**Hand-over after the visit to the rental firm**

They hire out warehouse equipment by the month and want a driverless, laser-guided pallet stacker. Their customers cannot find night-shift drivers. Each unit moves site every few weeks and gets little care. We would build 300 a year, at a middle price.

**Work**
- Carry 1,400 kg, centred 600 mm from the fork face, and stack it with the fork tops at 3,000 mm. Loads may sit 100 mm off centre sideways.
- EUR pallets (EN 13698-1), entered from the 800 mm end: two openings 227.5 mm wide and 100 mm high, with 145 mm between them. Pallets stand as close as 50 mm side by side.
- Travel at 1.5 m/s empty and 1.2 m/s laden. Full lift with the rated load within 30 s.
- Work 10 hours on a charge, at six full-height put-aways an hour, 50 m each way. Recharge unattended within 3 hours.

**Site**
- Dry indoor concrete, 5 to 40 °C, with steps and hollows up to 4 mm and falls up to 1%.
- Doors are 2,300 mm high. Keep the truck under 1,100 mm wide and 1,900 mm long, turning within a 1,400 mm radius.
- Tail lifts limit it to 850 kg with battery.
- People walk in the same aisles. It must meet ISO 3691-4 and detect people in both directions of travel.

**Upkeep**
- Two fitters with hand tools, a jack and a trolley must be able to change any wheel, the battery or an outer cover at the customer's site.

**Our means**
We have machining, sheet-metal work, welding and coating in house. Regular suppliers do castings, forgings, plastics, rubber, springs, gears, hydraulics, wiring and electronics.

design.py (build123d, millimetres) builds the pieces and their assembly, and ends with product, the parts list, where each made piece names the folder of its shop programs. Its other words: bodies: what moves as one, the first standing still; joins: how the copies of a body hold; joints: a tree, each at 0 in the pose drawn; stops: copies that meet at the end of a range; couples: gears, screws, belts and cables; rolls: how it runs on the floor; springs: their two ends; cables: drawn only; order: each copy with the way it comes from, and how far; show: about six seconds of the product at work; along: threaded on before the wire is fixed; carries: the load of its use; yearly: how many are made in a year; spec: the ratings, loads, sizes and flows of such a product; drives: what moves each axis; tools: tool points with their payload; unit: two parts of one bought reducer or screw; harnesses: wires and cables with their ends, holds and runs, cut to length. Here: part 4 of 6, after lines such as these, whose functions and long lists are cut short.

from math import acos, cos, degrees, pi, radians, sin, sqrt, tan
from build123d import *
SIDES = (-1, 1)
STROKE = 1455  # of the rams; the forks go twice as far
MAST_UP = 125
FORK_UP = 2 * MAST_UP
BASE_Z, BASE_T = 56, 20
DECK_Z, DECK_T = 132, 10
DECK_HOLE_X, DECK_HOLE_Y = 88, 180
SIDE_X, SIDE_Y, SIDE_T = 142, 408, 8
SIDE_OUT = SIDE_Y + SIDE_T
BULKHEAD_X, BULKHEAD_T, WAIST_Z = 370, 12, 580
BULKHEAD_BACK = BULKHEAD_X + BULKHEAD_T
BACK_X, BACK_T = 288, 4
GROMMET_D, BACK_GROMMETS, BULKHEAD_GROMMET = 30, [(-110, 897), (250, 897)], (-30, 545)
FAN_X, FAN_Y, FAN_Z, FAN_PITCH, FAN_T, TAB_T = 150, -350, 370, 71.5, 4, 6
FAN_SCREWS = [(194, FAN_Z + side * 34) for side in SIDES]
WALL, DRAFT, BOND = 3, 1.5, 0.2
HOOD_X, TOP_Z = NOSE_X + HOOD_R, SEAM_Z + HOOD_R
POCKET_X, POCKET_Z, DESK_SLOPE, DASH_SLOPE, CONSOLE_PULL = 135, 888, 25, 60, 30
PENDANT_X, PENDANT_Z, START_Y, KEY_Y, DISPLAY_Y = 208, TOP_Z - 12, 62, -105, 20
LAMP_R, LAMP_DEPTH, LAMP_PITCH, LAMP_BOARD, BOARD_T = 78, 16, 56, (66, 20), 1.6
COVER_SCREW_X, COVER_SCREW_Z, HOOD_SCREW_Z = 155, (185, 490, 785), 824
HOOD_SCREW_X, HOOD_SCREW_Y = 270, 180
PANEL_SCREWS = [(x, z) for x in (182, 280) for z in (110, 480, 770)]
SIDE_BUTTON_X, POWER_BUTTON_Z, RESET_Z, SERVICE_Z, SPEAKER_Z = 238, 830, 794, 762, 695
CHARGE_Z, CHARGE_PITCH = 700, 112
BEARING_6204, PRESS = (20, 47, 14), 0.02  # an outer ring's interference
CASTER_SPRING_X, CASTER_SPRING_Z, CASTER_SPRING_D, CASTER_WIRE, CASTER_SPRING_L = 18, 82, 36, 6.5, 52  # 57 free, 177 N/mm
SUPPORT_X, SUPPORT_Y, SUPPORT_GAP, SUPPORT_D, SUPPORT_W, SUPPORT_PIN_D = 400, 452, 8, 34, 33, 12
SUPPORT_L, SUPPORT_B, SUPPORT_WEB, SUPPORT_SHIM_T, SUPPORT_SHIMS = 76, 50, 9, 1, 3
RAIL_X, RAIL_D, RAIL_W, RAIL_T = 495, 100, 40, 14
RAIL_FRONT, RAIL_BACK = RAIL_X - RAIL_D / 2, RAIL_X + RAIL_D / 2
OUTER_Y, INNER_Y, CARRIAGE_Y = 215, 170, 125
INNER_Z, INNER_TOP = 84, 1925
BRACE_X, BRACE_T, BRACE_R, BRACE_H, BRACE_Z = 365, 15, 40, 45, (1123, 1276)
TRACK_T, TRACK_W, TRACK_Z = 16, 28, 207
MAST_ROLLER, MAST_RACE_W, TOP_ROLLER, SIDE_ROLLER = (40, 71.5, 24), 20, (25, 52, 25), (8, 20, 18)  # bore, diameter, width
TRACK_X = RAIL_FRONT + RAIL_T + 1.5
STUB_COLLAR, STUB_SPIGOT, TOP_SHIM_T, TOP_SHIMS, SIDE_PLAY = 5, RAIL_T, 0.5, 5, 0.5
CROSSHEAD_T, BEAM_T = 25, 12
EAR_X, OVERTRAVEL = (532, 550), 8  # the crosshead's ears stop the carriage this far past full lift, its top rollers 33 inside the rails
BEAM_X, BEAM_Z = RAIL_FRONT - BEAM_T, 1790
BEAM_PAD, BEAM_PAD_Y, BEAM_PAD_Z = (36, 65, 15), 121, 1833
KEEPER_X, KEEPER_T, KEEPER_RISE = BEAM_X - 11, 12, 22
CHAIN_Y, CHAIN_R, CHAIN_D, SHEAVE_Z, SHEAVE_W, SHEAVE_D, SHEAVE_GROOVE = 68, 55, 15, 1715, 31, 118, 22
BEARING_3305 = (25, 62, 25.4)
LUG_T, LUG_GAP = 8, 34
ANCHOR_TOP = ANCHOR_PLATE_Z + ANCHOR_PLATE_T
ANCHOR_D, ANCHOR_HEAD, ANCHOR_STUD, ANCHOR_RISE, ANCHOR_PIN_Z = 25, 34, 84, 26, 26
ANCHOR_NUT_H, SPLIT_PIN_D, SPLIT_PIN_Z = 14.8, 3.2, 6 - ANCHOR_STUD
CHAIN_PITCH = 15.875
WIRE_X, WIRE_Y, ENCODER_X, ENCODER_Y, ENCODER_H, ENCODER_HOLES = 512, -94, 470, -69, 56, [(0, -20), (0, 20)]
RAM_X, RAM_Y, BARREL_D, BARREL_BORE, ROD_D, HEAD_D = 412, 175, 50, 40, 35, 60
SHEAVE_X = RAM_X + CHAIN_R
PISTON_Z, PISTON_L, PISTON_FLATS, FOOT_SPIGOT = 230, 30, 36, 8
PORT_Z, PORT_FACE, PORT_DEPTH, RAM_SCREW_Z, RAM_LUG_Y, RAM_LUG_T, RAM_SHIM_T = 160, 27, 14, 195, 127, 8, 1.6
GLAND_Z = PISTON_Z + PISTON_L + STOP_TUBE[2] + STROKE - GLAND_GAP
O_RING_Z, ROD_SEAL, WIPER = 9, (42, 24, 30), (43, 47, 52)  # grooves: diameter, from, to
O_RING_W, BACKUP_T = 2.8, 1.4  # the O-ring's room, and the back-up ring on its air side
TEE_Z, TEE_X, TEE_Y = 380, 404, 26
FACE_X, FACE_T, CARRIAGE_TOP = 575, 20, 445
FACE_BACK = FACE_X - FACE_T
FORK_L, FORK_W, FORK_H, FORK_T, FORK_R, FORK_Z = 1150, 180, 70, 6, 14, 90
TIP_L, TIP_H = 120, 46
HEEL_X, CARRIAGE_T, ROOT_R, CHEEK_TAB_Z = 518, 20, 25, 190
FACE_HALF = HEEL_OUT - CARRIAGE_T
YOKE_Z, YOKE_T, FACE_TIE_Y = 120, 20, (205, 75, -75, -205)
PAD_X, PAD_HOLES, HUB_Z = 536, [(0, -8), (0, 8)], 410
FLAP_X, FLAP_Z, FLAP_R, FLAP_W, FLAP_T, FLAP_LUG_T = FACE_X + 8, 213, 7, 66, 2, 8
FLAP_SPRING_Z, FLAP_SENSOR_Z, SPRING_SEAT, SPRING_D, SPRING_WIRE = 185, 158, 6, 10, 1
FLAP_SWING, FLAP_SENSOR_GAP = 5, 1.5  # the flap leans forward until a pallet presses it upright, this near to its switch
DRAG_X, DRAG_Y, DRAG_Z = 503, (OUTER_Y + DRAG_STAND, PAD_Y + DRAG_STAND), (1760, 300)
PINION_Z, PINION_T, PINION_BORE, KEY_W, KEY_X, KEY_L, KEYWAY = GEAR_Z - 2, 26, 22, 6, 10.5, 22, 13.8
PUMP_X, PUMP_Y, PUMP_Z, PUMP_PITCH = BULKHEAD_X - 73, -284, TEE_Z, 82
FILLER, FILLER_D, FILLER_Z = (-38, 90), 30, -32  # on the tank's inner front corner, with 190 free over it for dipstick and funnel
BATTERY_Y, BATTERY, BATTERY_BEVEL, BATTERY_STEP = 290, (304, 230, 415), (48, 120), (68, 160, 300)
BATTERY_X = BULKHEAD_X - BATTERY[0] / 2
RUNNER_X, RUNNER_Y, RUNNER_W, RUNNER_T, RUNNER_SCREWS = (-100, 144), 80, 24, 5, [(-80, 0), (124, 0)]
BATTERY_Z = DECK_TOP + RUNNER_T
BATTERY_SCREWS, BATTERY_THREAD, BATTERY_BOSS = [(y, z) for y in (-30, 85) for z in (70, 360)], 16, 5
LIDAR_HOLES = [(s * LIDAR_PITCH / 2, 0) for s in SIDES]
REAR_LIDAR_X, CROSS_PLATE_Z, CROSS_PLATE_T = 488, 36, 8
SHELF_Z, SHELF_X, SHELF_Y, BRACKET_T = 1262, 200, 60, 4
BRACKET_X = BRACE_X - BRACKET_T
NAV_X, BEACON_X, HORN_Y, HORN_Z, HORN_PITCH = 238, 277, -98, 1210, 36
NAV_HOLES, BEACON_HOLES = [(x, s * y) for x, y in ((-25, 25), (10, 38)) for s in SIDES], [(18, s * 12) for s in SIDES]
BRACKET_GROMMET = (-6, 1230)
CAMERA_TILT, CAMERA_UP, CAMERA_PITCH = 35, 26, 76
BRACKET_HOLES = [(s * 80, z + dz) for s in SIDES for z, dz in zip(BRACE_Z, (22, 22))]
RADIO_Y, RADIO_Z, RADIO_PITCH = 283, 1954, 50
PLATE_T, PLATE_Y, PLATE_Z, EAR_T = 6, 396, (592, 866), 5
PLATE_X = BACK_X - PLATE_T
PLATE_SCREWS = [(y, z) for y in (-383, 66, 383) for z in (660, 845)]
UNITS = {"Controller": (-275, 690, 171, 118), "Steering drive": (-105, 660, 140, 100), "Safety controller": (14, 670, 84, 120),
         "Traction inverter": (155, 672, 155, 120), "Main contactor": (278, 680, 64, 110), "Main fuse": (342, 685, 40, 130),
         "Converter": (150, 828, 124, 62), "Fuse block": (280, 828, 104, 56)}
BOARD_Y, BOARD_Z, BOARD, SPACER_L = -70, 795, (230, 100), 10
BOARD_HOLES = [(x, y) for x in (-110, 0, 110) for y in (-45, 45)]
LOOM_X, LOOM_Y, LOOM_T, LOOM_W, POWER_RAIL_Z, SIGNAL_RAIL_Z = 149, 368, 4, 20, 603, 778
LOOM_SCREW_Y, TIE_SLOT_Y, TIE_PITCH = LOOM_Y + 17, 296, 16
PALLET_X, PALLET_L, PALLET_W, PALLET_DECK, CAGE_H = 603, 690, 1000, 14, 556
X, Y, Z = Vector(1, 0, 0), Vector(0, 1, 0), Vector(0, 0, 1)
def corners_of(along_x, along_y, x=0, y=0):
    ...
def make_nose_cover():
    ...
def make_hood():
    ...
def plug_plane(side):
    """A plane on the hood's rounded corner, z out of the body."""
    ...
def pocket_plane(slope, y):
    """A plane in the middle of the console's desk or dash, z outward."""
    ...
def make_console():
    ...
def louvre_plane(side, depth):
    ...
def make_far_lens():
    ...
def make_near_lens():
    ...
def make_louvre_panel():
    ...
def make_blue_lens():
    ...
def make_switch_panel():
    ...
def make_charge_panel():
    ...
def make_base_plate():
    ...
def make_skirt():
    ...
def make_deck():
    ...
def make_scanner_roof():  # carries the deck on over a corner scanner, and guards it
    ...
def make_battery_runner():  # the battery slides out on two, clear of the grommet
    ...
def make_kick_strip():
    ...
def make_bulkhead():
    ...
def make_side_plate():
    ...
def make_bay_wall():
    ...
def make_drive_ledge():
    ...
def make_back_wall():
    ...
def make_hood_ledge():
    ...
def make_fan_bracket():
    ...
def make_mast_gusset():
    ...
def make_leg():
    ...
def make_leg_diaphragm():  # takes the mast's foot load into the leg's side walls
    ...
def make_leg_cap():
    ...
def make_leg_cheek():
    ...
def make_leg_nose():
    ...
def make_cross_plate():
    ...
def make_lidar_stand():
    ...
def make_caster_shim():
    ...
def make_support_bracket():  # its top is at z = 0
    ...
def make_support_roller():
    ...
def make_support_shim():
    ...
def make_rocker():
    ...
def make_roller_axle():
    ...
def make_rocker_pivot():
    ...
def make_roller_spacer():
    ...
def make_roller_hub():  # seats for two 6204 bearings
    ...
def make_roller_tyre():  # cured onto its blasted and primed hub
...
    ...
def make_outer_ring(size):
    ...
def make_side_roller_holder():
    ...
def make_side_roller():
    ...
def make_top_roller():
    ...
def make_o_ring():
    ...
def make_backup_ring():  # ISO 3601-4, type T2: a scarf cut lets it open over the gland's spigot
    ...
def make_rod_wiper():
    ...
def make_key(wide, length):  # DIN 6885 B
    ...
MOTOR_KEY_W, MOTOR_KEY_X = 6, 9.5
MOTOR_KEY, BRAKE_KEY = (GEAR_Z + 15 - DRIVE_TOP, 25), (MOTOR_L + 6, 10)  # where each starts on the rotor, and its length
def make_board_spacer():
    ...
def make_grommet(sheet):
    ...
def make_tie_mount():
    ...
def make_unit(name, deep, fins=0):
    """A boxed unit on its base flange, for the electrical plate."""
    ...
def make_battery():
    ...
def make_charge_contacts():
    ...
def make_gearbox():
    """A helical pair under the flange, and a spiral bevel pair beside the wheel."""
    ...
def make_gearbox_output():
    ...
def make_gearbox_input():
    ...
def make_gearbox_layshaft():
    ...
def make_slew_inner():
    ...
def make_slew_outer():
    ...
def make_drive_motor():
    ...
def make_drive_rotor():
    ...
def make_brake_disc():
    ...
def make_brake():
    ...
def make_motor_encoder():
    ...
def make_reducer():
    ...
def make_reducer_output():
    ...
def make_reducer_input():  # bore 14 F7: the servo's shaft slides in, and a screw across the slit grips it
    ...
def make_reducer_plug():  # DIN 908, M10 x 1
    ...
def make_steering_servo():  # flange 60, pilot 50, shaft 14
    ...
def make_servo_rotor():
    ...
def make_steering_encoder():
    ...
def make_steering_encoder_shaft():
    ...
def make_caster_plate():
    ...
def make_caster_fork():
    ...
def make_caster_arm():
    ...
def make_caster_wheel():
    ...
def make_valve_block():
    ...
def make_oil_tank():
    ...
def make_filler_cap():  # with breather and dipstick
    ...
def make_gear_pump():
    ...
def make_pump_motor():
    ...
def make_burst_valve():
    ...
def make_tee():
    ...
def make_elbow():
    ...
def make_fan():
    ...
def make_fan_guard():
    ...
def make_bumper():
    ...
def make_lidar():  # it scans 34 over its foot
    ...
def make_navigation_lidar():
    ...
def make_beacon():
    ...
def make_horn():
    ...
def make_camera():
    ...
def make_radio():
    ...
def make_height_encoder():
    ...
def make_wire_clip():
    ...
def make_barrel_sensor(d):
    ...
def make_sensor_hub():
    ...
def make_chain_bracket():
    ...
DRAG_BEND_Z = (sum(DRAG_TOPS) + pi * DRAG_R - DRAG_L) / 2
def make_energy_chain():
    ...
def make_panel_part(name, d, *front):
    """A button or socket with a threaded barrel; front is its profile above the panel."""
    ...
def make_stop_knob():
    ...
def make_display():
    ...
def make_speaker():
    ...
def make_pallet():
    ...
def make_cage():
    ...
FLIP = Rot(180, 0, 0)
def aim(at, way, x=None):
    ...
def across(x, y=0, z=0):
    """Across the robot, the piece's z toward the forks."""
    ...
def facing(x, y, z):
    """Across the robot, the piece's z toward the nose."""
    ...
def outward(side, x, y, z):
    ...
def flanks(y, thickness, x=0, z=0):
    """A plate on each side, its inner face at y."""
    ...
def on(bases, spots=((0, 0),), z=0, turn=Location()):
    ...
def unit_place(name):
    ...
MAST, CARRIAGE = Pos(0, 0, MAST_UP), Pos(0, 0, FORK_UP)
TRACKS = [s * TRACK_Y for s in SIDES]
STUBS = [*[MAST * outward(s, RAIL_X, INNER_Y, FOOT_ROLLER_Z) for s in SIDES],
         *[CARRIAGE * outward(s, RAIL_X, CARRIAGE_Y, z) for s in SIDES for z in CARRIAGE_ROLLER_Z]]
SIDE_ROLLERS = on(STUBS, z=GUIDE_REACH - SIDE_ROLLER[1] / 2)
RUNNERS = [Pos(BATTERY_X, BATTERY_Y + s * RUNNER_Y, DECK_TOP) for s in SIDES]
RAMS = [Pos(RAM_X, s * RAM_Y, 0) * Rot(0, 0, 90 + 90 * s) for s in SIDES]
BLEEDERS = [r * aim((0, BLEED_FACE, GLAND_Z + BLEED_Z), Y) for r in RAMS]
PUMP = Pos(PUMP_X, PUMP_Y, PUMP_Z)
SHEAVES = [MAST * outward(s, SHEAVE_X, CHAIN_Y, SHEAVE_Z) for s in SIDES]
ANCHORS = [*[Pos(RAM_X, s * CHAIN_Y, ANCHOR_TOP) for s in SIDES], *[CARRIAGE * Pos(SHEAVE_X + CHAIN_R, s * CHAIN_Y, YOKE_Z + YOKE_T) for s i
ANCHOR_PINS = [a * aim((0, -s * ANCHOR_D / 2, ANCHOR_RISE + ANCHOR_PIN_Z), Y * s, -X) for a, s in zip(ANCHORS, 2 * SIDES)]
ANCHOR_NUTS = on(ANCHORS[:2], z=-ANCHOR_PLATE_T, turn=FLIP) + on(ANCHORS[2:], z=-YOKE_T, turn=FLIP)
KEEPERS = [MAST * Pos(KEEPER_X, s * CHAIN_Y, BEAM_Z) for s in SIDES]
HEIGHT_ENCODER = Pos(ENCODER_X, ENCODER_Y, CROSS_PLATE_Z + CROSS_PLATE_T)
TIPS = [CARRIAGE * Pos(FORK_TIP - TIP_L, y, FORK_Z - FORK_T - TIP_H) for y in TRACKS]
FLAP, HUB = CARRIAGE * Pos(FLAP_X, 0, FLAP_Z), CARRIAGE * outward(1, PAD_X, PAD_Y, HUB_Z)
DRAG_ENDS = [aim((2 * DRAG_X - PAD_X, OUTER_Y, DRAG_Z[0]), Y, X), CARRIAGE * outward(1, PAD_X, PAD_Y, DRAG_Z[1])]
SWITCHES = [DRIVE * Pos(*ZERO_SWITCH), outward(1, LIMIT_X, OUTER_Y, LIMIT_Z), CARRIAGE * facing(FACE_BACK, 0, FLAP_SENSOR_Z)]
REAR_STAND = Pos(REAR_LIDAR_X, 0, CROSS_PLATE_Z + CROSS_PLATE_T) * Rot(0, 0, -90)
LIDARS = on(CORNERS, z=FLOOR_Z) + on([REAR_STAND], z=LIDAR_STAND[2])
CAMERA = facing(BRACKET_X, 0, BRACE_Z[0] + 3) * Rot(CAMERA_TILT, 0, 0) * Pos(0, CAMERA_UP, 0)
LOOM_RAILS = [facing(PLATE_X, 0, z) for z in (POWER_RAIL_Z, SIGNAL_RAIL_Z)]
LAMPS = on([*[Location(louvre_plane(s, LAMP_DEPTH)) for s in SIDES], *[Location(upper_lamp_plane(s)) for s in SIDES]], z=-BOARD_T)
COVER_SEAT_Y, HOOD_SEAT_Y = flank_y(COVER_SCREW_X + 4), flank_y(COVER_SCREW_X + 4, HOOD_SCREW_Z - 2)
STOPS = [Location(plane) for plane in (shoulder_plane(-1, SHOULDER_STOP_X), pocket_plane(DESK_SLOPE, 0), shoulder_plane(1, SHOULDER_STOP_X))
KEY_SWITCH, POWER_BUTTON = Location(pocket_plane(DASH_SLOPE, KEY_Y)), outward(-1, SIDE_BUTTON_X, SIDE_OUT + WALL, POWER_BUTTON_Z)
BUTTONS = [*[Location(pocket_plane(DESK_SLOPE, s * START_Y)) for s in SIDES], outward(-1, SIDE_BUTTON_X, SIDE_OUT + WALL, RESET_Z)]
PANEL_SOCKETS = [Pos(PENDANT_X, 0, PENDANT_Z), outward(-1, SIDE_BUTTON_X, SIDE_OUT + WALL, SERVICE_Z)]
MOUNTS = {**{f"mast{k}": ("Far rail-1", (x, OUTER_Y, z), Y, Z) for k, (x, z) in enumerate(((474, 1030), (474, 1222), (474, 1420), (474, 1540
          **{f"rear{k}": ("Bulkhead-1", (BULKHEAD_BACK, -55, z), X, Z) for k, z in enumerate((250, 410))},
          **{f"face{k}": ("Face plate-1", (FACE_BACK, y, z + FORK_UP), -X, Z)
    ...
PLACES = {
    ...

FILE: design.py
    "Ram barrel": on(RAMS, z=PISTON_Z - FOOT_SPIGOT),
    "Ram lug": on(RAMS, z=ANCHOR_TOP + RAM_SHIM_T),
    "Ram head": on(RAMS, z=GLAND_Z),
    "Ram gland": on(RAMS, z=GLAND_Z),
    "Gland O-ring": on(RAMS, z=GLAND_Z + O_RING_Z),
    "Gland back-up ring": on(RAMS, z=GLAND_Z + O_RING_GROOVE[2] - BACKUP_T),
    "Rod seal": on(RAMS, z=GLAND_Z + ROD_SEAL[1] + 0.8),
    "Rod wiper": on(RAMS, z=GLAND_Z + WIPER[1]),
    "Bleed washer": BLEEDERS,
    "Bleed screw": on(BLEEDERS, z=1),
    "Ram rod": on(RAMS, z=PISTON_Z + PISTON_L + MAST_UP),
    "Ram piston": on(RAMS, z=PISTON_Z + MAST_UP),
    "Stop tube": on(RAMS, z=PISTON_Z + PISTON_L + MAST_UP),
    "Piston screw": on(RAMS, z=PISTON_Z + PISTON_RECESS[1] + MAST_UP, turn=FLIP),
    "Rod screw": on(RAMS, z=INNER_TOP + CROSSHEAD_T + MAST_UP),
    "Ram foot screw": [aim((BULKHEAD_X, s * RAM_Y, RAM_SCREW_Z), -X) for s in SIDES],
    "Ram shim": [Pos(RAM_X, s * RAM_LUG_Y, ANCHOR_TOP) for s in SIDES],

    "Ram lug screw": [Pos(RAM_X, s * RAM_LUG_Y, ANCHOR_TOP + RAM_SHIM_T + RAM_LUG_T) for s in SIDES],
    "Burst valve": [r * aim((0, PORT_FACE, PORT_Z), Y) for r in RAMS],
    "Tee": [across(BULKHEAD_BACK, 0, TEE_Z)],
    "Tee nut": [facing(BULKHEAD_X, 0, TEE_Z)],
    "Elbow": [facing(BULKHEAD_X - 13, 0, TEE_Z)],
    "Valve block": [PUMP],
    "Oil tank": [PUMP],
    "Filler cap": on([PUMP], [FILLER], FILLER_Z),
    "Gear pump": [PUMP],
    "Pump motor": [PUMP],
    "Pump screw": [across(BULKHEAD_BACK, PUMP_Y + s * PUMP_PITCH / 2, PUMP_Z) for s in SIDES],
    # Inner mast
    "Inner rail": [MAST * Pos(RAIL_X, s * INNER_Y, INNER_Z) * Rot(0, 0, 90 + 90 * s) for s in SIDES],
    "Track bar": [MAST * Pos(TRACK_X + TRACK_T / 2, s * (INNER_Y + TRACK_W / 2), TRACK_Z) for s in SIDES],
    "Foot tie": [MAST * across(BEAM_X)],
    "Head beam": [MAST * across(BEAM_X)],
    "Beam pad": [MAST * facing(BEAM_X, s * BEAM_PAD_Y, BEAM_PAD_Z) for s in SIDES],
    "Keeper lug": KEEPERS,
    "Keeper nut": on(KEEPERS, z=KEEPER_T),
    "Keeper screw": on(KEEPERS, z=KEEPER_RISE),
    "Crosshead": [MAST * Pos(0, 0, INNER_TOP)],
    "Sheave lug": [MAST * Pos(0, s * CHAIN_Y, 0) * p for s in SIDES for p in flanks(LUG_GAP / 2, LUG_T, SHEAVE_X, SHEAVE_Z)],
    "Roller stub": STUBS,
    "Mast roller race": on(STUBS, z=STUB_COLLAR),
    "Mast roller": on(STUBS, z=STUB_COLLAR),
    "Roller circlip": on(STUBS, z=STUB_GROOVE[1]),
    "Side roller holder": SIDE_ROLLERS,
    "Side roller": on(SIDE_ROLLERS, turn=Rot(0, 90, 0)),
    "Side roller screw": on(SIDE_ROLLERS, z=-HOLDER_BACK - 16, turn=FLIP),
    "Sheave": on(SHEAVES, z=-SHEAVE_W / 2),
    "Sheave bearing race": on(SHEAVES, z=-BEARING_3305[2] / 2),
    "Sheave bearing": on(SHEAVES, z=-BEARING_3305[2] / 2),
    "Sheave spacer": [s * turn * Pos(0, 0, BEARING_3305[2] / 2) for s in SHEAVES for turn in (FLIP, Location())],
    "Sheave pin": on(SHEAVES, z=-LUG_GAP / 2 - LUG_T),
    "Sheave nut": on(SHEAVES, z=LUG_GAP / 2 + LUG_T),
    "Chain anchor": on(ANCHORS, z=ANCHOR_RISE),
    "Anchor pin": ANCHOR_PINS,
    "Anchor clip": on(ANCHOR_PINS, z=CLIP_Z),
    "Anchor lock nut": ANCHORS,
    "Anchor nut": ANCHOR_NUTS,
    "Anchor jam nut": on(ANCHOR_NUTS, z=ANCHOR_NUT_H),
    "Anchor split pin": [a * aim((0, -8.7 * s, ANCHOR_RISE + SPLIT_PIN_Z), Y * -s, Z) for a, s in zip(ANCHORS, 2 * SIDES)],
    "Lift chain end": on(ANCHORS, z=ANCHOR_RISE + ANCHOR_PIN_Z),
    "Wire clip": [CARRIAGE * Pos(WIRE_X, WIRE_Y, YOKE_Z) * FLIP],
    # Carriage
    "Face plate": [CARRIAGE * across(FACE_BACK)],
    "Fork": [CARRIAGE * Pos(FACE_BACK, y, FORK_Z) for y in TRACKS],
    "Fork conduit": [CARRIAGE * aim((x, s * y, FORK_Z - FORK_T - CONDUIT_D / 2), X) for s in SIDES for x, y in CONDUITS],
    "Tip plate": on(TIPS, z=TIP_H),
    "Tip strap": TIPS,
    "Fork heel": [CARRIAGE * p for p in flanks(FACE_HALF, CARRIAGE_T)],
    "Heel pad": on([DRAG_ENDS[1], HUB], z=-PAD[2]),
    "Carriage cheek": [CARRIAGE * p for p in flanks(CARRIAGE_Y - CARRIAGE_T, CARRIAGE_T)],
    "Chain yoke": [CARRIAGE * Pos(0, 0, YOKE_Z)],
    "Flap lug": [FLAP * p for p in flanks(FLAP_W / 2 - 2 * FLAP_T - FLAP_LUG_T, FLAP_LUG_T)],
    "Pallet flap": [FLAP * Rot(0, -FLAP_SWING, 0)],
    "Flap pin": [FLAP * aim((0, -35, 0), Y)],
    "Flap spring": [CARRIAGE * aim((FACE_X - SPRING_SEAT, 0, FLAP_SPRING_Z), X)],
    "Tip sensor": [t * aim((TIP_L, 0, TIP_H / 2), -X) for t in TIPS],
    "Tip sensor nut": [t * aim((TIP_L - FORK_T, 0, TIP_H / 2), -X) for t in TIPS],
    "Sensor hub": [HUB],
    "Hub screw": on([HUB], PAD_HOLES, 12),
    "Chain bracket": DRAG_ENDS,
    "Energy chain": [Pos(DRAG_X, sum(DRAG_Y) / 2, DRAG_BEND_Z)],
    "Chain bracket screw": on(DRAG_ENDS, PAD_HOLES, 4),
    # Sensors
    "Proximity switch": [p * Pos(0, 0, -ahead) for p, ahead in zip(SWITCHES, (36, RAIL_T + 1, FLAP_X + FLAP_R - FLAP_SENSOR_GAP - FACE_BACK))],
    "Switch nut": SWITCHES,
    "Lidar": LIDARS,
    "Corner lidar screw": on(LIDARS[:2], LIDAR_HOLES, -BASE_T, FLIP),
    "Lidar stand": [REAR_STAND],
    "Rear lidar screw": on([REAR_STAND], LIDAR_HOLES, -CROSS_PLATE_T, FLIP),
    "Bracket plate": [across(BRACKET_X)],
    "Sensor shelf": [Pos(0, 0, SHELF_Z)],
    "Camera tab": [CAMERA],
    "Bracket screw": [facing(BRACKET_X, y, z) for y, z in BRACKET_HOLES],
    "Navigation lidar": [Pos(NAV_X, 0, SHELF_Z) * FLIP],
    "Navigation screw": on([Pos(NAV_X, 0, SHELF_Z)], NAV_HOLES, BRACKET_T),
    "Beacon": [Pos(BEACON_X, 0, SHELF_Z + BRACKET_T)],
    "Beacon screw": on([Pos(BEACON_X, 0, SHELF_Z)], BEACON_HOLES, 0, FLIP),
    "Horn": [facing(BRACKET_X, HORN_Y, HORN_Z)],
    "Horn screw": [across(BRACE_X, HORN_Y, HORN_Z + s * HORN_PITCH / 2) for s in SIDES],
    "Camera": on([CAMERA], z=BRACKET_T),
    "Camera screw": on([CAMERA], [(s * CAMERA_PITCH / 2, 0) for s in SIDES], BRACKET_T + EAR_T + 1),
    "Radio": [facing(RAIL_FRONT, RADIO_Y, RADIO_Z)],
    "Radio screw": [across(RAIL_FRONT + TAB_T, RADIO_Y + 10, RADIO_Z + s * RADIO_PITCH / 2) for s in SIDES],
    "Height encoder": [HEIGHT_ENCODER],
    "Height encoder screw": on([HEIGHT_ENCODER], ENCODER_HOLES, -CROSS_PLATE_T, FLIP),
    "Bumper": [Pos(0, 0, BASE_Z)],
    # Electrics
    "Battery runner": RUNNERS,
    "Runner screw": on(RUNNERS, RUNNER_SCREWS, RUNNER_T - 0.32),
    "Battery": [Pos(BATTERY_X, BATTERY_Y, BATTERY_Z)],
    "Battery screw": [across(BULKHEAD_BACK, BATTERY_Y + y, BATTERY_Z + z) for y, z in BATTERY_SCREWS],
    "Electrical plate": [across(PLATE_X)],
    "Plate screw": [facing(PLATE_X, y, z) for y, z in PLATE_SCREWS],
    "Controller": [unit_place("Controller")],
    "Steering drive": [unit_place("Steering drive")],
    "Safety controller": [unit_place("Safety controller")],
    "Traction inverter": [unit_place("Traction inverter")],
    "Main contactor": [unit_place("Main contactor")],
    "Main fuse": [unit_place("Main fuse")],
    "Converter": [unit_place("Converter")],
    "Fuse block": [unit_place("Fuse block")],
    "Unit screw": [p for name in UNITS for p in on([unit_place(name)], unit_holes(name), EAR_T)],
    "Board spacer": on([facing(PLATE_X, BOARD_Y, BOARD_Z)], BOARD_HOLES),
    "Interface board": [facing(PLATE_X - SPACER_L, BOARD_Y, BOARD_Z)],
    "Board screw": on([facing(PLATE_X, BOARD_Y, BOARD_Z)], BOARD_HOLES, SPACER_L + BOARD_T),
    "Loom rail": LOOM_RAILS,
    "Loom rail screw": on(LOOM_RAILS, [(s * LOOM_SCREW_Y, 0) for s in SIDES], LOOM_T),
    "Fan bracket": [across(FAN_X, FAN_Y, FAN_Z)],
    "Fan bracket screw": [aim((x, FAN_T - SIDE_Y, z), Y) for x, z in FAN_SCREWS],
    "Fan": [facing(FAN_X, FAN_Y, FAN_Z)],
    "Fan guard": [facing(FAN_X - 25, FAN_Y, FAN_Z)],
    "Fan screw": on([facing(FAN_X, FAN_Y, FAN_Z)], corners_of(FAN_PITCH, FAN_PITCH), 26),
    "Wall grommet": [*[across(BACK_X, y, z) for y, z in BACK_GROMMETS], across(BRACKET_X, *BRACKET_GROMMET), Pos(*SHELF_HOLE, SHELF_Z)],
    "Bulkhead grommet": [across(BULKHEAD_X, *BULKHEAD_GROMMET)],
    "Deck grommet": [Pos(DECK_HOLE_X, s * DECK_HOLE_Y, DECK_Z) for s in SIDES],
    "Tie mount": [aim(*mount[1:]) for mount in MOUNTS.values()],
    # Covers and controls
    "Nose cover": [Location()],
    "Louvre panel": [Location(louvre_plane(s, 2 * WALL + BOND)) for s in SIDES],
    "Blue lens": [Location(louvre_plane(s, WALL + BOND)) for s in SIDES],
    "Hood": [Location()],
    "Hood plug": [Location(plug_plane(s)) for s in SIDES],
    "Console": [Location()],
    "Near lens": [Location()],
    "Far lens": [Location()],
    "Lamp board": LAMPS,
    "Lamp screw": on(LAMPS, LAMP_HOLES, 0, FLIP),
    "Switch panel": flanks(SIDE_OUT, WALL)[:1],
    "Charge panel": flanks(SIDE_OUT, WALL)[1:],
    "Charge contacts": [outward(1, SIDE_BUTTON_X, SIDE_OUT + WALL, CHARGE_Z)],
    "Contact nut": [outward(1, SIDE_BUTTON_X, SIDE_OUT, CHARGE_Z + s * CHARGE_PITCH / 2) * FLIP for s in SIDES],
    "Contact screw": [outward(1, SIDE_BUTTON_X, SIDE_OUT + WALL + 5, CHARGE_Z + s * CHARGE_PITCH / 2) for s in SIDES],
    "Panel screw": [outward(s, x, SIDE_OUT + WALL, z) for s in SIDES for x, z in PANEL_SCREWS],
    "Cover screw": [outward(s, COVER_SCREW_X, COVER_SEAT_Y, z) for s in SIDES for z in COVER_SCREW_Z],
    "Hood side screw": [outward(s, COVER_SCREW_X, HOOD_SEAT_Y, HOOD_SCREW_Z) for s in SIDES],
    "Hood screw": [Pos(HOOD_SCREW_X, s * HOOD_SCREW_Y, TOP_Z) for s in SIDES],
    "Stop button": STOPS,
    "Stop knob": on(STOPS, z=4),
    "Key switch": [KEY_SWITCH],
    "Power button": [POWER_BUTTON],
    "Push button": BUTTONS,
    "Panel socket": PANEL_SOCKETS,
    "Ring nut": on([*STOPS, KEY_SWITCH, POWER_BUTTON], z=-WALL, turn=FLIP),
    "Small ring nut": on(BUTTONS + PANEL_SOCKETS, z=-WALL, turn=FLIP),
    "Display": [Location(pocket_plane(DASH_SLOPE, DISPLAY_Y))],
    "Speaker": [aim((SIDE_BUTTON_X, -SIDE_OUT, SPEAKER_Z), Y, X)],
    # Load
    "Pallet": [CARRIAGE * Pos(PALLET_X + PALLET_L / 2, 0, FORK_Z)],
    "Cage": [CARRIAGE * Pos(PALLET_X + PALLET_L / 2, 0, FORK_Z + PALLET_DECK)],
}


def copies(name, piece):
    return [place * piece for place in PLACES[name]]


if __name__ == "__main__":
    assembly = Compound(children=[
        *copies("Base plate", make_base_plate()),  # Base plate
        *copies("Skirt", make_skirt()),  # Skirt
        *copies("Deck", make_deck()),  # Deck
        *copies("Scanner roof", make_scanner_roof()),  # Scanner roof
        *copies("Kick strip", make_kick_strip()),  # Kick strip
        *copies("Kick strip screw", make_button_screw(12)),  # Kick strip screw
        *copies("Bulkhead", make_bulkhead()),  # Bulkhead
        *copies("Side plate", make_side_plate()),  # Side plate
        *copies("Bay wall", make_bay_wall()),  # Bay wall
        *copies("Drive ledge", make_drive_ledge()),  # Drive ledge
        *copies("Back wall", make_back_wall()),  # Back wall
        *copies("Hood ledge", make_hood_ledge()),  # Hood ledge
        *copies("Mast gusset", make_mast_gusset()),  # Mast gusset
        *copies("Leg", make_leg()),  # Leg
        *copies("Leg diaphragm", make_leg_diaphragm()),  # Leg diaphragm
        *copies("Leg cap", make_leg_cap()),  # Leg cap
        *copies("Leg cheek", make_leg_cheek()),  # Leg cheek
        *copies("Leg nose", make_leg_nose()),  # Leg nose
        *copies("Cross plate", make_cross_plate()),  # Cross plate
        *copies("Near rail", make_near_rail()),  # Near rail
        *copies("Far rail", make_far_rail()),  # Far rail
        *copies("Middle brace", make_middle_brace()),  # Middle brace
        *copies("Brace peg", make_brace_peg()),  # Brace peg
        *copies("Top brace", make_top_brace()),  # Top brace
        *copies("Anchor plate", make_anchor_plate()),  # Anchor plate
        *copies("Anchor rib", make_anchor_rib()),  # Anchor rib
        *copies("Grab block", make_grab_block()),  # Grab block
        *copies("Grab rail", make_grab_rail()),  # Grab rail
        *copies("Radio plate", make_radio_plate()),  # Radio plate
        *copies("Roller block", make_roller_block()),  # Roller block
        *copies("Block pin", make_block_pin()),  # Block pin
        *copies("Block screw", make_cap_screw(8, 25)),  # Block screw
        *copies("Top cap", make_top_cap()),  # Top cap
        *copies("Top cap screw", make_cap_screw(6, 55)),  # Top cap screw
        *copies("Top roller shim", make_ring(TOP_ROLLER[0], 35, TOP_SHIM_T)),  # Top roller shim
        *copies("Top roller race", make_ring(TOP_ROLLER[0], 38, TOP_ROLLER[2])),  # Top roller race
        *copies("Top roller", make_top_roller()),  # Top roller
        *copies("Rocker", make_rocker()),  # Rocker
        *copies("Rocker pivot", make_rocker_pivot()),  # Rocker pivot
        *copies("Pivot set screw", make_set_screw(6, 10)),  # Pivot set screw
        *copies("Roller axle", make_roller_axle()),  # Roller axle
        *copies("Axle set screw", make_set_screw(5, 10)),  # Axle set screw
        *copies("Roller spacer", make_roller_spacer()),  # Roller spacer
        *copies("Roller hub", make_roller_hub()),  # Roller hub
        *copies("Roller tyre", make_roller_tyre()),  # Roller tyre
        *copies("Roller bearing race", make_inner_ring(BEARING_6204)),  # Roller bearing race
        *copies("Roller bearing", make_outer_ring(BEARING_6204)),  # Roller bearing
        *copies("Caster plate", make_caster_plate()),  # Caster plate
        *copies("Caster fork", make_caster_fork()),  # Caster fork
        *copies("Caster arm", make_caster_arm()),  # Caster arm
        *copies("Caster spring", make_ring(CASTER_SPRING_D - 2 * CASTER_WIRE, CASTER_SPRING_D, CASTER_SPRING_L)),  # Caster spring
        *copies("Caster wheel", make_caster_wheel()),  # Caster wheel
        *copies("Caster shim", make_caster_shim()),  # Caster shim
        *copies("Caster screw", make_cap_screw(8, 18)),  # Caster screw
        *copies("Support bracket", make_support_bracket()),  # Support bracket
        *copies("Support roller", make_support_roller()),  # Support roller
        *copies("Support pin", make_spring_pin(SUPPORT_PIN_D, SUPPORT_B)),  # Support pin
        *copies("Support shim", make_support_shim()),  # Support shim
        *copies("Support screw", make_cap_screw(8, 35)),  # Support screw
        *copies("Drive plate", make_drive_plate()),  # Drive plate
        *copies("Drive plate washer", make_ring(10.5, 20, 2)),  # Drive plate washer
        *copies("Drive plate screw", make_cap_screw(10, 25)),  # Drive plate screw
        *copies("Slew outer", make_slew_outer()),  # Slew outer
        *copies("Slew inner", make_slew_inner()),  # Slew inner
        *copies("Slew outer screw", make_cap_screw(8, 30)),  # Slew outer screw
        *copies("Slew inner screw", make_cap_screw(8, 55)),  # Slew inner screw
        *copies("Ring gear", make_ring_gear()),  # Ring gear
        *copies("Zero cam", make_cap_screw(4, 12)),  # Zero cam
        *copies("Gearbox", make_gearbox()),  # Gearbox
        *copies("Gearbox output", make_gearbox_output()),  # Gearbox output
        *copies("Gearbox layshaft", make_gearbox_layshaft()),  # Gearbox layshaft
        *copies("Gearbox input", make_gearbox_input()),  # Gearbox input
        *copies("Wheel rim", make_wheel_rim()),  # Wheel rim
        *copies("Wheel tyre", make_wheel_tyre()),  # Wheel tyre
        *copies("Wheel nut", make_nut(12, 18, 10.8)),  # Wheel nut
        *copies("Drive motor", make_drive_motor()),  # Drive motor
        *copies("Drive rotor", make_drive_rotor()),  # Drive rotor
        *copies("Motor key", make_key(MOTOR_KEY_W, MOTOR_KEY[1])),  # Motor key
        *copies("Brake key", make_key(MOTOR_KEY_W, BRAKE_KEY[1])),  # Brake key
        *copies("Motor screw", make_cap_screw(8, 20)),  # Motor screw
        *copies("Brake", make_brake()),  # Brake
        *copies("Brake disc", make_brake_disc()),  # Brake disc
        *copies("Brake screw", make_cap_screw(6, 60)),  # Brake screw
        *copies("Motor encoder", make_motor_encoder()),  # Motor encoder
        *copies("Encoder disc", make_ring(8, 30, 8)),  # Encoder disc
        *copies("Encoder screw", make_cap_screw(4, 12)),  # Encoder screw
        *copies("Reducer", make_reducer()),  # Reducer
        *copies("Reducer output", make_reducer_output()),  # Reducer output
        *copies("Reducer input", make_reducer_input()),  # Reducer input
        *copies("Reducer screw", make_cap_screw(6, 20)),  # Reducer screw
        *copies("Pinion", make_pinion()),  # Pinion
        *copies("Pinion key", make_key(KEY_W, KEY_L)),  # Pinion key
        *copies("Pinion washer", make_ring(8.4, 30, 4)),  # Pinion washer
        *copies("Pinion screw", make_cap_screw(8, 20)),  # Pinion screw
        *copies("Steering servo", make_steering_servo()),  # Steering servo
        *copies("Servo rotor", make_servo_rotor()),  # Servo rotor
        *copies("Servo screw", make_cap_screw(5, 16)),  # Servo screw
        *copies("Reducer clamp screw", make_cap_screw(5, 16)),  # Reducer clamp screw
        *copies("Reducer plug", make_reducer_plug()),  # Reducer plug
        *copies("Steering encoder", make_steering_encoder()),  # Steering encoder
        *copies("Steering encoder shaft", make_steering_encoder_shaft()),  # Steering encoder shaft
        *copies("Steering encoder screw", make_cap_screw(4, 12)),  # Steering encoder screw
        *copies("Encoder pinion", make_encoder_pinion()),  # Encoder pinion
        *copies("Encoder set screw", make_set_screw(4, 6)),  # Encoder set screw
        *copies("Ram foot", make_ram_foot()),  # Ram foot
        *copies("Ram barrel", make_ram_barrel()),  # Ram barrel
        *copies("Ram lug", make_ram_lug()),  # Ram lug
        *copies("Ram head", make_ram_head()),  # Ram head
        *copies("Ram gland", make_ram_gland()),  # Ram gland
        *copies("Gland O-ring", make_o_ring()),  # Gland O-ring
        *copies("Gland back-up ring", make_backup_ring()),  # Gland back-up ring
        *copies("Rod seal", make_ring(ROD_D - 0.8, ROD_SEAL[0], 5.2)),  # Rod seal
        *copies("Rod wiper", make_rod_wiper()),  # Rod wiper
        *copies("Bleed washer", make_ring(5.2, 9, 1)),  # Bleed washer
        *copies("Bleed screw", make_cap_screw(5, 6)),  # Bleed screw
        *copies("Ram rod", make_ram_rod()),  # Ram rod
        *copies("Ram piston", make_ram_piston()),  # Ram piston
        *copies("Stop tube", make_stop_tube()),  # Stop tube
        *copies("Piston screw", make_cap_screw(12, 35)),  # Piston screw
        *copies("Rod screw", make_cap_screw(12, 45)),  # Rod screw
        *copies("Ram foot screw", make_button_screw(25, 8)),  # Ram foot screw
        *copies("Ram shim", make_ring(8.4, 16, RAM_SHIM_T)),  # Ram shim
        *copies("Ram lug screw", make_cap_screw(8, 20)),  # Ram lug screw
        *copies("Burst valve", make_burst_valve()),  # Burst valve
        *copies("Tee", make_tee()),  # Tee
        *copies("Tee nut", make_nut(16, 24, 8)),  # Tee nut
        *copies("Elbow", make_elbow()),  # Elbow
        *copies("Valve block", make_valve_block()),  # Valve block
        *copies("Oil tank", make_oil_tank()),  # Oil tank
        *copies("Filler cap", make_filler_cap()),  # Filler cap
        *copies("Gear pump", make_gear_pump()),  # Gear pump
        *copies("Pump motor", make_pump_motor()),  # Pump motor
        *copies("Pump screw", make_cap_screw(10, 25)),  # Pump screw
        *copies("Inner rail", make_inner_rail()),  # Inner rail
        *copies("Track bar", make_track_bar()),  # Track bar
        *copies("Foot tie", make_foot_tie()),  # Foot tie
        *copies("Head beam", make_head_beam()),  # Head beam
        *copies("Beam pad", make_beam_pad()),  # Beam pad
        *copies("Keeper lug", make_keeper_lug()),  # Keeper lug
        *copies("Keeper nut", make_nut(8, 13, 6.8)),  # Keeper nut
        *copies("Keeper screw", make_hex_screw(8, 45, 13, 5.3)),  # Keeper screw
        *copies("Crosshead", make_crosshead()),  # Crosshead
        *copies("Sheave lug", make_sheave_lug()),  # Sheave lug
        *copies("Roller stub", make_roller_stub()),  # Roller stub
        *copies("Mast roller race", make_ring(MAST_ROLLER[0], raceway(MAST_ROLLER), MAST_RACE_W)),  # Mast roller race
        *copies("Mast roller", make_outer_ring(MAST_ROLLER)),  # Mast roller
        *copies("Roller circlip", make_roller_circlip()),  # Roller circlip
        *copies("Side roller holder", make_side_roller_holder()),  # Side roller holder
        *copies("Side roller", make_side_roller()),  # Side roller
        *copies("Side roller screw", make_set_screw(10, 16)),  # Side roller screw
        *copies("Sheave", make_sheave()),  # Sheave
        *copies("Sheave bearing race", make_inner_ring(BEARING_3305)),  # Sheave bearing race
        *copies("Sheave bearing", make_outer_ring(BEARING_3305)),  # Sheave bearing
        *copies("Sheave spacer", make_sheave_spacer()),  # Sheave spacer
        *copies("Sheave pin", make_sheave_pin()),  # Sheave pin
        *copies("Sheave nut", make_nut(*PIN_NUT)),  # Sheave nut
        *copies("Chain anchor", make_chain_anchor()),  # Chain anchor
        *copies("Anchor pin", make_anchor_pin()),  # Anchor pin
        *copies("Anchor clip", make_anchor_clip()),  # Anchor clip
        *copies("Anchor lock nut", make_nut(16, 24, 8)),  # Anchor lock nut
        *copies("Anchor nut", make_nut(16, 24, ANCHOR_NUT_H)),  # Anchor nut
        *copies("Anchor jam nut", make_nut(16, 24, 8)),  # Anchor jam nut
        *copies("Anchor split pin", make_split_pin()),  # Anchor split pin
        *copies("Lift chain end", make_chain_end()),  # Lift chain end
        *copies("Wire clip", make_wire_clip()),  # Wire clip
        *copies("Face plate", make_face_plate()),  # Face plate
        *copies("Fork", make_fork()),  # Fork
        *copies("Fork conduit", make_fork_conduit()),  # Fork conduit
        *copies("Tip plate", make_tip_plate()),  # Tip plate
        *copies("Tip strap", make_tip_strap()),  # Tip strap
        *copies("Fork heel", make_fork_heel()),  # Fork heel
        *copies("Heel pad", make_heel_pad()),  # Heel pad
        *copies("Carriage cheek", make_carriage_cheek()),  # Carriage cheek
        *copies("Chain yoke", make_chain_yoke()),  # Chain yoke
        *copies("Flap lug", make_flap_lug()),  # Flap lug
        *copies("Pallet flap", make_pallet_flap()),  # Pallet flap
        *copies("Flap pin", make_spring_pin(6, 70)),  # Flap pin
        *copies("Flap spring", make_flap_spring()),  # Flap spring
        *copies("Tip sensor", make_barrel_sensor(18)),  # Tip sensor
        *copies("Tip sensor nut", make_nut(18, 24, 4)),  # Tip sensor nut
        *copies("Sensor hub", make_sensor_hub()),  # Sensor hub
        *copies("Hub screw", make_cap_screw(5, 20)),  # Hub screw
        *copies("Chain bracket", make_chain_bracket()),  # Chain bracket
        *copies("Energy chain", make_energy_chain()),  # Energy chain
        *copies("Chain bracket screw", make_cap_screw(5, 12)),  # Chain bracket screw
        *copies("Proximity switch", make_barrel_sensor(12)),  # Proximity switch
        *copies("Switch nut", make_nut(12, 18, 6)),  # Switch nut
        *copies("Lidar", make_lidar()),  # Lidar
        *copies("Corner lidar screw", make_cap_screw(4, 25)),  # Corner lidar screw

        *copies("Lidar stand", make_lidar_stand()),  # Lidar stand
        *copies("Rear lidar screw", make_cap_screw(4, 40)),  # Rear lidar screw
        *copies("Bracket plate", make_bracket_plate()),  # Bracket plate
        *copies("Sensor shelf", make_sensor_shelf()),  # Sensor shelf
        *copies("Camera tab", make_camera_tab()),  # Camera tab
        *copies("Bracket screw", make_cap_screw(8, 16)),  # Bracket screw
        *copies("Navigation lidar", make_navigation_lidar()),  # Navigation lidar
        *copies("Navigation screw", make_cap_screw(5, 12)),  # Navigation screw
        *copies("Beacon", make_beacon()),  # Beacon
        *copies("Beacon screw", make_cap_screw(4, 12)),  # Beacon screw
        *copies("Horn", make_horn()),  # Horn
        *copies("Horn screw", make_cap_screw(4, 12)),  # Horn screw
        *copies("Camera", make_camera()),  # Camera
        *copies("Camera screw", make_cap_screw(4, 10)),  # Camera screw
        *copies("Radio", make_radio()),  # Radio
        *copies("Radio screw", make_cap_screw(6, 16)),  # Radio screw
        *copies("Height encoder", make_height_encoder()),  # Height encoder
        *copies("Height encoder screw", make_cap_screw(5, 16)),  # Height encoder screw
        *copies("Bumper", make_bumper()),  # Bumper
        *copies("Battery runner", make_battery_runner()),  # Battery runner
        *copies("Runner screw", make_sunk_screw(4, 12)),  # Runner screw
        *copies("Battery", make_battery()),  # Battery
        *copies("Battery screw", make_cap_screw(8, 25)),  # Battery screw
        *copies("Electrical plate", make_electrical_plate()),  # Electrical plate
        *copies("Plate screw", make_cap_screw(4, 10)),  # Plate screw
        *copies("Controller", make_unit("Controller", 40, 11)),  # Controller
        *copies("Steering drive", make_unit("Steering drive", 38, 8)),  # Steering drive
        *copies("Safety controller", make_unit("Safety controller", 60)),  # Safety controller
        *copies("Traction inverter", make_unit("Traction inverter", 55)),  # Traction inverter
        *copies("Main contactor", make_unit("Main contactor", 60)),  # Main contactor
        *copies("Main fuse", make_unit("Main fuse", 40)),  # Main fuse
        *copies("Converter", make_unit("Converter", 36, 3)),  # Converter
        *copies("Fuse block", make_unit("Fuse block", 36)),  # Fuse block
        *copies("Unit screw", make_cap_screw(4, 10)),  # Unit screw
        *copies("Board spacer", make_board_spacer()),  # Board spacer
        *copies("Interface board", make_interface_board()),  # Interface board
        *copies("Board screw", make_cap_screw(3, 6)),  # Board screw
        *copies("Loom rail", make_loom_rail()),  # Loom rail
        *copies("Loom rail screw", make_cap_screw(4, 8)),  # Loom rail screw
        *copies("Fan bracket", make_fan_bracket()),  # Fan bracket
        *copies("Fan bracket screw", make_cap_screw(5, 10)),  # Fan bracket screw
        *copies("Fan", make_fan()),  # Fan
        *copies("Fan guard", make_fan_guard()),  # Fan guard
        *copies("Fan screw", make_cap_screw(4, 30)),  # Fan screw
        *copies("Wall grommet", make_grommet(BACK_T)),  # Wall grommet
        *copies("Bulkhead grommet", make_grommet(BULKHEAD_T)),  # Bulkhead grommet
        *copies("Deck grommet", make_grommet(DECK_T)),  # Deck grommet
        *copies("Tie mount", make_tie_mount()),  # Tie mount
        *copies("Nose cover", make_nose_cover()),  # Nose cover
        *copies("Louvre panel", make_louvre_panel()),  # Louvre panel
        *copies("Blue lens", make_blue_lens()),  # Blue lens
        *copies("Hood", make_hood()),  # Hood
        *copies("Hood plug", make_hood_plug()),  # Hood plug
        *copies("Console", make_console()),  # Console
        *copies("Near lens", make_near_lens()),  # Near lens
        *copies("Far lens", make_far_lens()),  # Far lens
        *copies("Lamp board", make_lamp_board()),  # Lamp board
        *copies("Lamp screw", make_tapping_screw()),  # Lamp screw
        *copies("Switch panel", make_switch_panel()),  # Switch panel
        *copies("Charge panel", make_charge_panel()),  # Charge panel
        *copies("Charge contacts", make_charge_contacts()),  # Charge contacts
        *copies("Contact nut", make_nut(4, 7, 3.2)),  # Contact nut
        *copies("Contact screw", make_cap_screw(4, 12)),  # Contact screw
        *copies("Panel screw", make_button_screw(10)),  # Panel screw
        *copies("Cover screw", make_button_screw(10)),  # Cover screw
        *copies("Hood side screw", make_button_screw(10)),  # Hood side screw
        *copies("Hood screw", make_button_screw(12)),  # Hood screw
        *copies("Stop button", make_panel_part("Stop button", 22, (40, 0), (40, 4, 1), (0, 4))),  # Stop button
        *copies("Stop knob", make_stop_knob()),  # Stop knob
        *copies("Key switch", make_panel_part("Key switch", 22, (30, 0), (30, 10, 2), (0, 10))),  # Key switch
        *copies("Power button", make_panel_part("Power button", 22, (36, 0), (36, 3, 1), (26, 3), (26, 1), (18, 1), (18, 3), (0, 3))),  # Power button
        *copies("Push button", make_panel_part("Push button", 16, (20, 0), (20, 3, 1), (14, 3), (14, 5, 1), (0, 5))),  # Push button
        *copies("Panel socket", make_panel_part("Panel socket", 16, (21, 0), (21, 3, 1), (13, 3), (13, 6), (9, 6), (9, 1), (0, 1))),  # Panel socket
        *copies("Ring nut", make_nut(22, 26, 4)),  # Ring nut
        *copies("Small ring nut", make_nut(16, 19, 3)),  # Small ring nut
        *copies("Display", make_display()),  # Display
        *copies("Speaker", make_speaker()),  # Speaker
        *copies("Pallet", make_pallet()),  # Pallet
        *copies("Cage", make_cage()),  # Cage
    ])


# ---------------------------------------------------------------- The product

S235, S355, DC01, C45, CRMO = "mild steel S235", "structural steel S355", "steel DC01", "steel C45", "alloy steel 42CrMo4"
MAST_STEEL = "case-hardening steel 16MnCr5"
BLACK, DARK, GREY, YELLOW = "#18191b paint", "#212326 paint", "#83868b paint", "#e0a012 paint"
OILED, ZINC, PLASTIC, AMBER = "blackened steel", "zinc steel", "black plastic", "#d89414 plastic"
CASTER = "spring-loaded swivel castor 80 x 40, polyurethane, 350 kg, 780 N at its working height, 140 N/mm, stops 5 up and 5 down"
SLEW = "sealed four-point slewing bearing 96 x 220 x 30"
GEARBOX = "helical bevel wheel gearbox 22.07:1, oil-filled, wheel load 1200 kg"
DRIVE_MOTOR = "induction motor 24 V 1.6 kW, 5.66 N m, 2560 rpm, 78 A"
BRAKE = "spring-applied brake 24 V 25 W, 16 N m"
PULSE = "hollow-shaft pulse encoder, 64 lines, with two separate sensors and leads"
REDUCER = "planetary reducer 40:1, frame 80, 120 N m, shaft 22 on taper roller bearings, 4.5 kN radial"
SERVO = "servo motor 24 V 400 W, 1.27 N m, 3000 rpm, absolute encoder"
ANGLE_ENCODER = "multiturn absolute safety encoder 36 mm, PL d, 24 V, two opposed channels of 4 to 20 mA, with lead"
POWER_PACK = "hydraulic power pack 24 V 2.2 kW, 2.5 ml, 20 MPa, 5 l of oil, with check, relief, holding and proportional lowering valves"
ENERGY_CHAIN = "energy chain 12 x 9 inside, radius 45, 84 links, with end brackets and strain relief"
GUIDE_ROLLER = "sealed mast roller bearing 40 x 71.5 x 24, 30 kN, graded in steps of 0.5 from 71 to 72.5"
THRUST_ROLLER = "mast side roller bearing 20 x 18 in its holder, 8 kN"
YOKE_ROLLER = "yoke track roller bearing NUTR25, 25 x 52 x 25"
STOP = "emergency stop button 22 mm, two break contacts"
COARSE = {3: 0.5, 4: 0.7, 5: 0.8, 6: 1, 8: 1.25, 10: 1.5, 12: 1.75, 16: 2}


def made(name, material, finish, **more):
    return {name: {"folder": name.lower().replace(" ", "_"), "material": material, "finish": finish, **more}}


def bought(name, what, grams=None, finish=None, **more):
    return {name: {"bought": what, **{key: value for key, value in (("grams", grams), ("finish", finish)) if value}, **more}}


def thread(d, start, end, pitch=None, male=False):
    return {"male": male, "d": d, "pitch": pitch or COARSE[d], "from": start, "to": end}


def tapped(d, spots, z0, z1, pitch=None, male=False):
    return [thread(d, (x, y, z0), (x, y, z1), pitch, male) for x, y in spots]


def barrel(d):
    return tapped(d, [(0, 0)], 0, -15, 1, True)


def every(*names):
    """The copies of these pieces; a copy's own name stands for itself."""
    return [copy for name in names for copy in ([f"{name}-{k + 1}" for k in range(len(PLACES[name]))] if name in PLACES else [name])]


def share(k, of, *names):
    """The k-th of so many equal shares of each piece's copies."""
    return [copy for name in names for copy in every(name)[k * len(PLACES[name]) // of:(k + 1) * len(PLACES[name]) // of]]


def place_of(copy):
    name, _, number = copy.rpartition("-")
    return PLACES[name][int(number) - 1]


def point(copy, local=(0, 0, 0)):
    return (place_of(copy) * Pos(Vector(local))).position


def direction(copy, local=Z):
    return point(copy, local) - point(copy)


def joined(kind, host, *names):
    """Joins each copy of these pieces to the host's copy on its side."""
    hosts, joins = every(host), []
    for name in names:
        guests = every(name)
        count = max(len(hosts), len(guests))
        joins += [[guests[k * len(guests) // count], hosts[k * len(hosts) // count], kind] for k in range(count)]
    return joins


def way_in(way, travel):
    """One straight move, or several in turn from the piece's place outward."""
    return {"path": [w * t for w, t in zip(way, travel)]} if isinstance(way, tuple) else {"from": way, "travel": travel}


def put(way, travel, *names):
    """A step for each of these pieces or groups."""
    return [{"put": every(name), **way_in(way, travel)} for name in names]


def fit(travel, *names, way=Z):
    """Steps that bring each copy in along its own axis; those that come the same way share a step."""
    steps = {}
    for copy in every(*names):
        along = tuple(round(v, 6) for v in direction(copy, way))
        steps.setdefault((copy.rpartition("-")[0], along), {"put": [], "from": along, "travel": travel})["put"].append(copy)
    return list(steps.values())


def unit(way, travel, *names):
    """One step for the parts of a bought unit."""
    return [{"put": every(*names), **way_in(way, travel)}]


def group(name, way, travel, *steps):
    return [{"group": name, "steps": [step for some in steps for step in some]}, {"put": [f"@{name}"], **way_in(way, travel)}]


def hinge(name, on_body, copy, axis=Z, at=(0, 0, 0), **more):
    return {"name": name, "type": "hinge", "on": on_body, "moves": name, "at": point(copy, at), "axis": direction(copy, axis), **more}


def mast_rollers(*numbers):
    return [step for k in numbers for step in (*unit(direction(f"Mast roller-{k}"), 30, f"Mast roller race-{k}", f"Mast roller-{k}"),
                                               *fit(25, f"Roller circlip-{k}", f"Side roller screw-{k}"),
                                               *unit(direction(f"Mast roller-{k}"), 30, f"Side roller holder-{k}", f"Side roller-{k}"))]


def load_roller(k):
    near, far = 2 * k - 1, 2 * k
    return group(f"load roller {k}", Y, 30, fit(90, f"Roller hub-{k}", f"Roller tyre-{k}"),
                 unit(-Y, 20, f"Roller bearing race-{near}", f"Roller bearing-{near}"), unit(Y, 20, f"Roller bearing race-{far}", f"Roller bearing-{far}"),
                 put(Y, 100, f"Roller axle-{k}", f"Roller spacer-{far}"), put(-Y, 20, f"Roller spacer-{near}"))


def tandem(k):
    return [*group(f"tandem {k}", Z, 90, put(Z, 20, f"Rocker-{2 * k - 1}"), load_roller(2 * k - 1), load_roller(2 * k), put(Y, 20, f"Rocker-{2 * k}"),
                   fit(30, *share(k - 1, 2, "Axle set screw"))),
            *put(Y * SIDES[k - 1], 130, f"Rocker pivot-{k}")]


def ram(k):
    return group(f"ram {k}", Z, 2100, put(Z, 30, f"Ram foot-{k}", f"Ram barrel-{k}", f"Ram head-{k}"), fit(30, f"Ram lug-{k}", way=Y),
                 group(f"rod {k}", Z, 1600, put(-Z, 160, f"Ram rod-{k}", f"Stop tube-{k}", f"Ram piston-{k}", f"Piston screw-{k}")),
                 group(f"gland {k}", Z, 350, put(Z, 40, f"Ram gland-{k}", f"Rod seal-{k}", f"Rod wiper-{k}"), put(-Z, 15, f"Gland back-up ring-{k}", f"Gland O-ring-{k}")),
                 fit(12, f"Bleed washer-{k}", f"Bleed screw-{k}"))


def sheave(k):
    out = direction(f"Sheave-{k}")
    return [*group(f"sheave {k}", X, 150, fit(40, f"Sheave-{k}"), unit(out, 35, f"Sheave bearing race-{k}", f"Sheave bearing-{k}"),
                   fit(10, *share(k - 1, 2, "Sheave spacer"))),
            *put(-out, 68, f"Sheave pin-{k}"), *fit(18, f"Sheave nut-{k}")]


def anchor(k):
    return [*group(f"anchor {k}", Z, 70, put(-Z, 80, f"Chain anchor-{k}", f"Anchor lock nut-{k}")),
            *fit(40, f"Anchor nut-{k}", f"Anchor jam nut-{k}", f"Lift chain end-{k}"), {"put": [f"Anchor split pin-{k}"], "in_place": "opened"},
            *fit(32, f"Anchor pin-{k}", way=-Z), *fit(10, f"Anchor clip-{k}", way=-X)]


def top_roller(k):
    inward = direction(f"Top roller-{k}")
    return [*group(f"top roller {k}", Z, 200, unit(inward, 30, f"Top roller race-{k}", f"Top roller-{k}"), fit(25, f"Top cap-{k}"),
                   put(-inward, 10, *share(k - 1, 2, "Top roller shim"))),
            *group(f"roller block {k}", -inward, 40, fit(60, f"Roller block-{k}", f"Block pin-{k}")), *fit(75, f"Top cap screw-{k}")]


def both(steps_of):
    return [*steps_of(1), *steps_of(2)]


def mounts_on(*hosts):
    return [f"Tie mount-{k + 1}" for k, mount in enumerate(MOUNTS.values()) if mount[0] in hosts]


def lift_chain(side):
    """From the anchor plate over the sheave to the carriage."""
    y, z, pin = side * CHAIN_Y, SHEAVE_Z + MAST_UP, ANCHOR_RISE + ANCHOR_PIN_Z + CHAIN_PITCH
    over = [["mast", [SHEAVE_X - CHAIN_R * cos(a), y, z + CHAIN_R * sin(a)], [sin(a), 0, cos(a)]] for a in (k * pi / 4 for k in range(5))]
    return {"d": CHAIN_D, "finish": OILED, "through": [["chassis", [RAM_X, y, ANCHOR_TOP + pin], Z], *over,
                                                       ["carriage", [SHEAVE_X + CHAIN_R, y, YOKE_Z + YOKE_T + FORK_UP + pin], -Z]]}


ON_STUB = ("Roller stub", "Mast roller race", "Roller circlip", "Side roller holder", "Side roller screw")
BODIES = {
    "chassis": ["Base plate-1"],
    "steering": every("Slew inner", "Slew inner screw", "Ring gear", "Zero cam", "Gearbox"),
    "drive": every("Gearbox output", "Wheel rim", "Wheel tyre", "Wheel nut"),
    "layshaft": every("Gearbox layshaft"),
    "drive rotor": every("Drive rotor", "Motor key", "Brake key", "Gearbox input", "Brake disc", "Encoder disc"),
    "pinion": every("Pinion", "Pinion key", "Pinion washer", "Pinion screw", "Reducer output"),
    "servo rotor": every("Servo rotor", "Reducer input", "Reducer clamp screw"),
    "encoder pinion": every("Encoder pinion", "Encoder set screw", "Steering encoder shaft"),
    "mast": every("Inner rail", "Track bar", "Foot tie", "Head beam", "Beam pad", "Keeper lug", "Keeper nut", "Keeper screw", "Crosshead", "Sheave lug", "Sheave pin",
                  "Sheave nut", "Sheave spacer", "Sheave bearing race", "Ram rod", "Stop tube", "Ram piston", "Piston screw", "Rod screw",
                  *[f"{name}-{k}" for name in ON_STUB for k in (1, 2)]),
    "carriage": every("Face plate", "Fork", "Fork conduit", "Tip plate", "Tip strap", "Fork heel", "Heel pad", "Carriage cheek", "Chain yoke", "Wire clip", "Flap lug",
                      "Flap pin", "Flap spring", "Tip sensor", "Tip sensor nut", "Sensor hub", "Hub screw", "Proximity switch-3", "Switch nut-3", "Pallet", "Cage",
                      *share(1, 2, "Chain anchor", "Anchor pin", "Anchor clip", "Anchor lock nut", "Anchor nut", "Anchor jam nut", "Anchor split pin", "Lift chain end",
                             "Chain bracket", "Chain bracket screw"),
                      *mounts_on("Face plate-1"), *[f"{name}-{k}" for name in ON_STUB for k in (3, 4, 5, 6)]),
    "flap": ["Pallet flap-1"],
    **{f"sheave {k + 1}": share(k, 2, "Sheave", "Sheave bearing") for k in range(2)},
    **{f"mast roller {k + 1}": share(k, 6, "Mast roller") for k in range(6)},
    **{f"side roller {k + 1}": share(k, 6, "Side roller") for k in range(6)},
    **{f"top roller {k + 1}": share(k, 2, "Top roller") for k in range(2)},
    **{f"rocker {k + 1}": share(k, 2, "Rocker", "Roller axle", "Axle set screw", "Roller spacer", "Roller bearing race") for k in range(2)},
    **{f"load roller {k + 1}": share(k, 4, "Roller hub", "Roller tyre", "Roller bearing") for k in range(4)},
    **{f"caster {k + 1}": share(k, 2, "Caster fork", "Caster spring") for k in range(2)},
    **{f"caster arm {k + 1}": share(k, 2, "Caster arm") for k in range(2)},
    **{f"caster wheel {k + 1}": share(k, 2, "Caster wheel") for k in range(2)},
    **{f"support roller {k + 1}": share(k, 2, "Support roller") for k in range(2)},
}

LIFT_RANGE = [-MAST_UP, STROKE - MAST_UP]
FORK_RANGE = [LIFT_RANGE[0], LIFT_RANGE[1] + OVERTRAVEL]
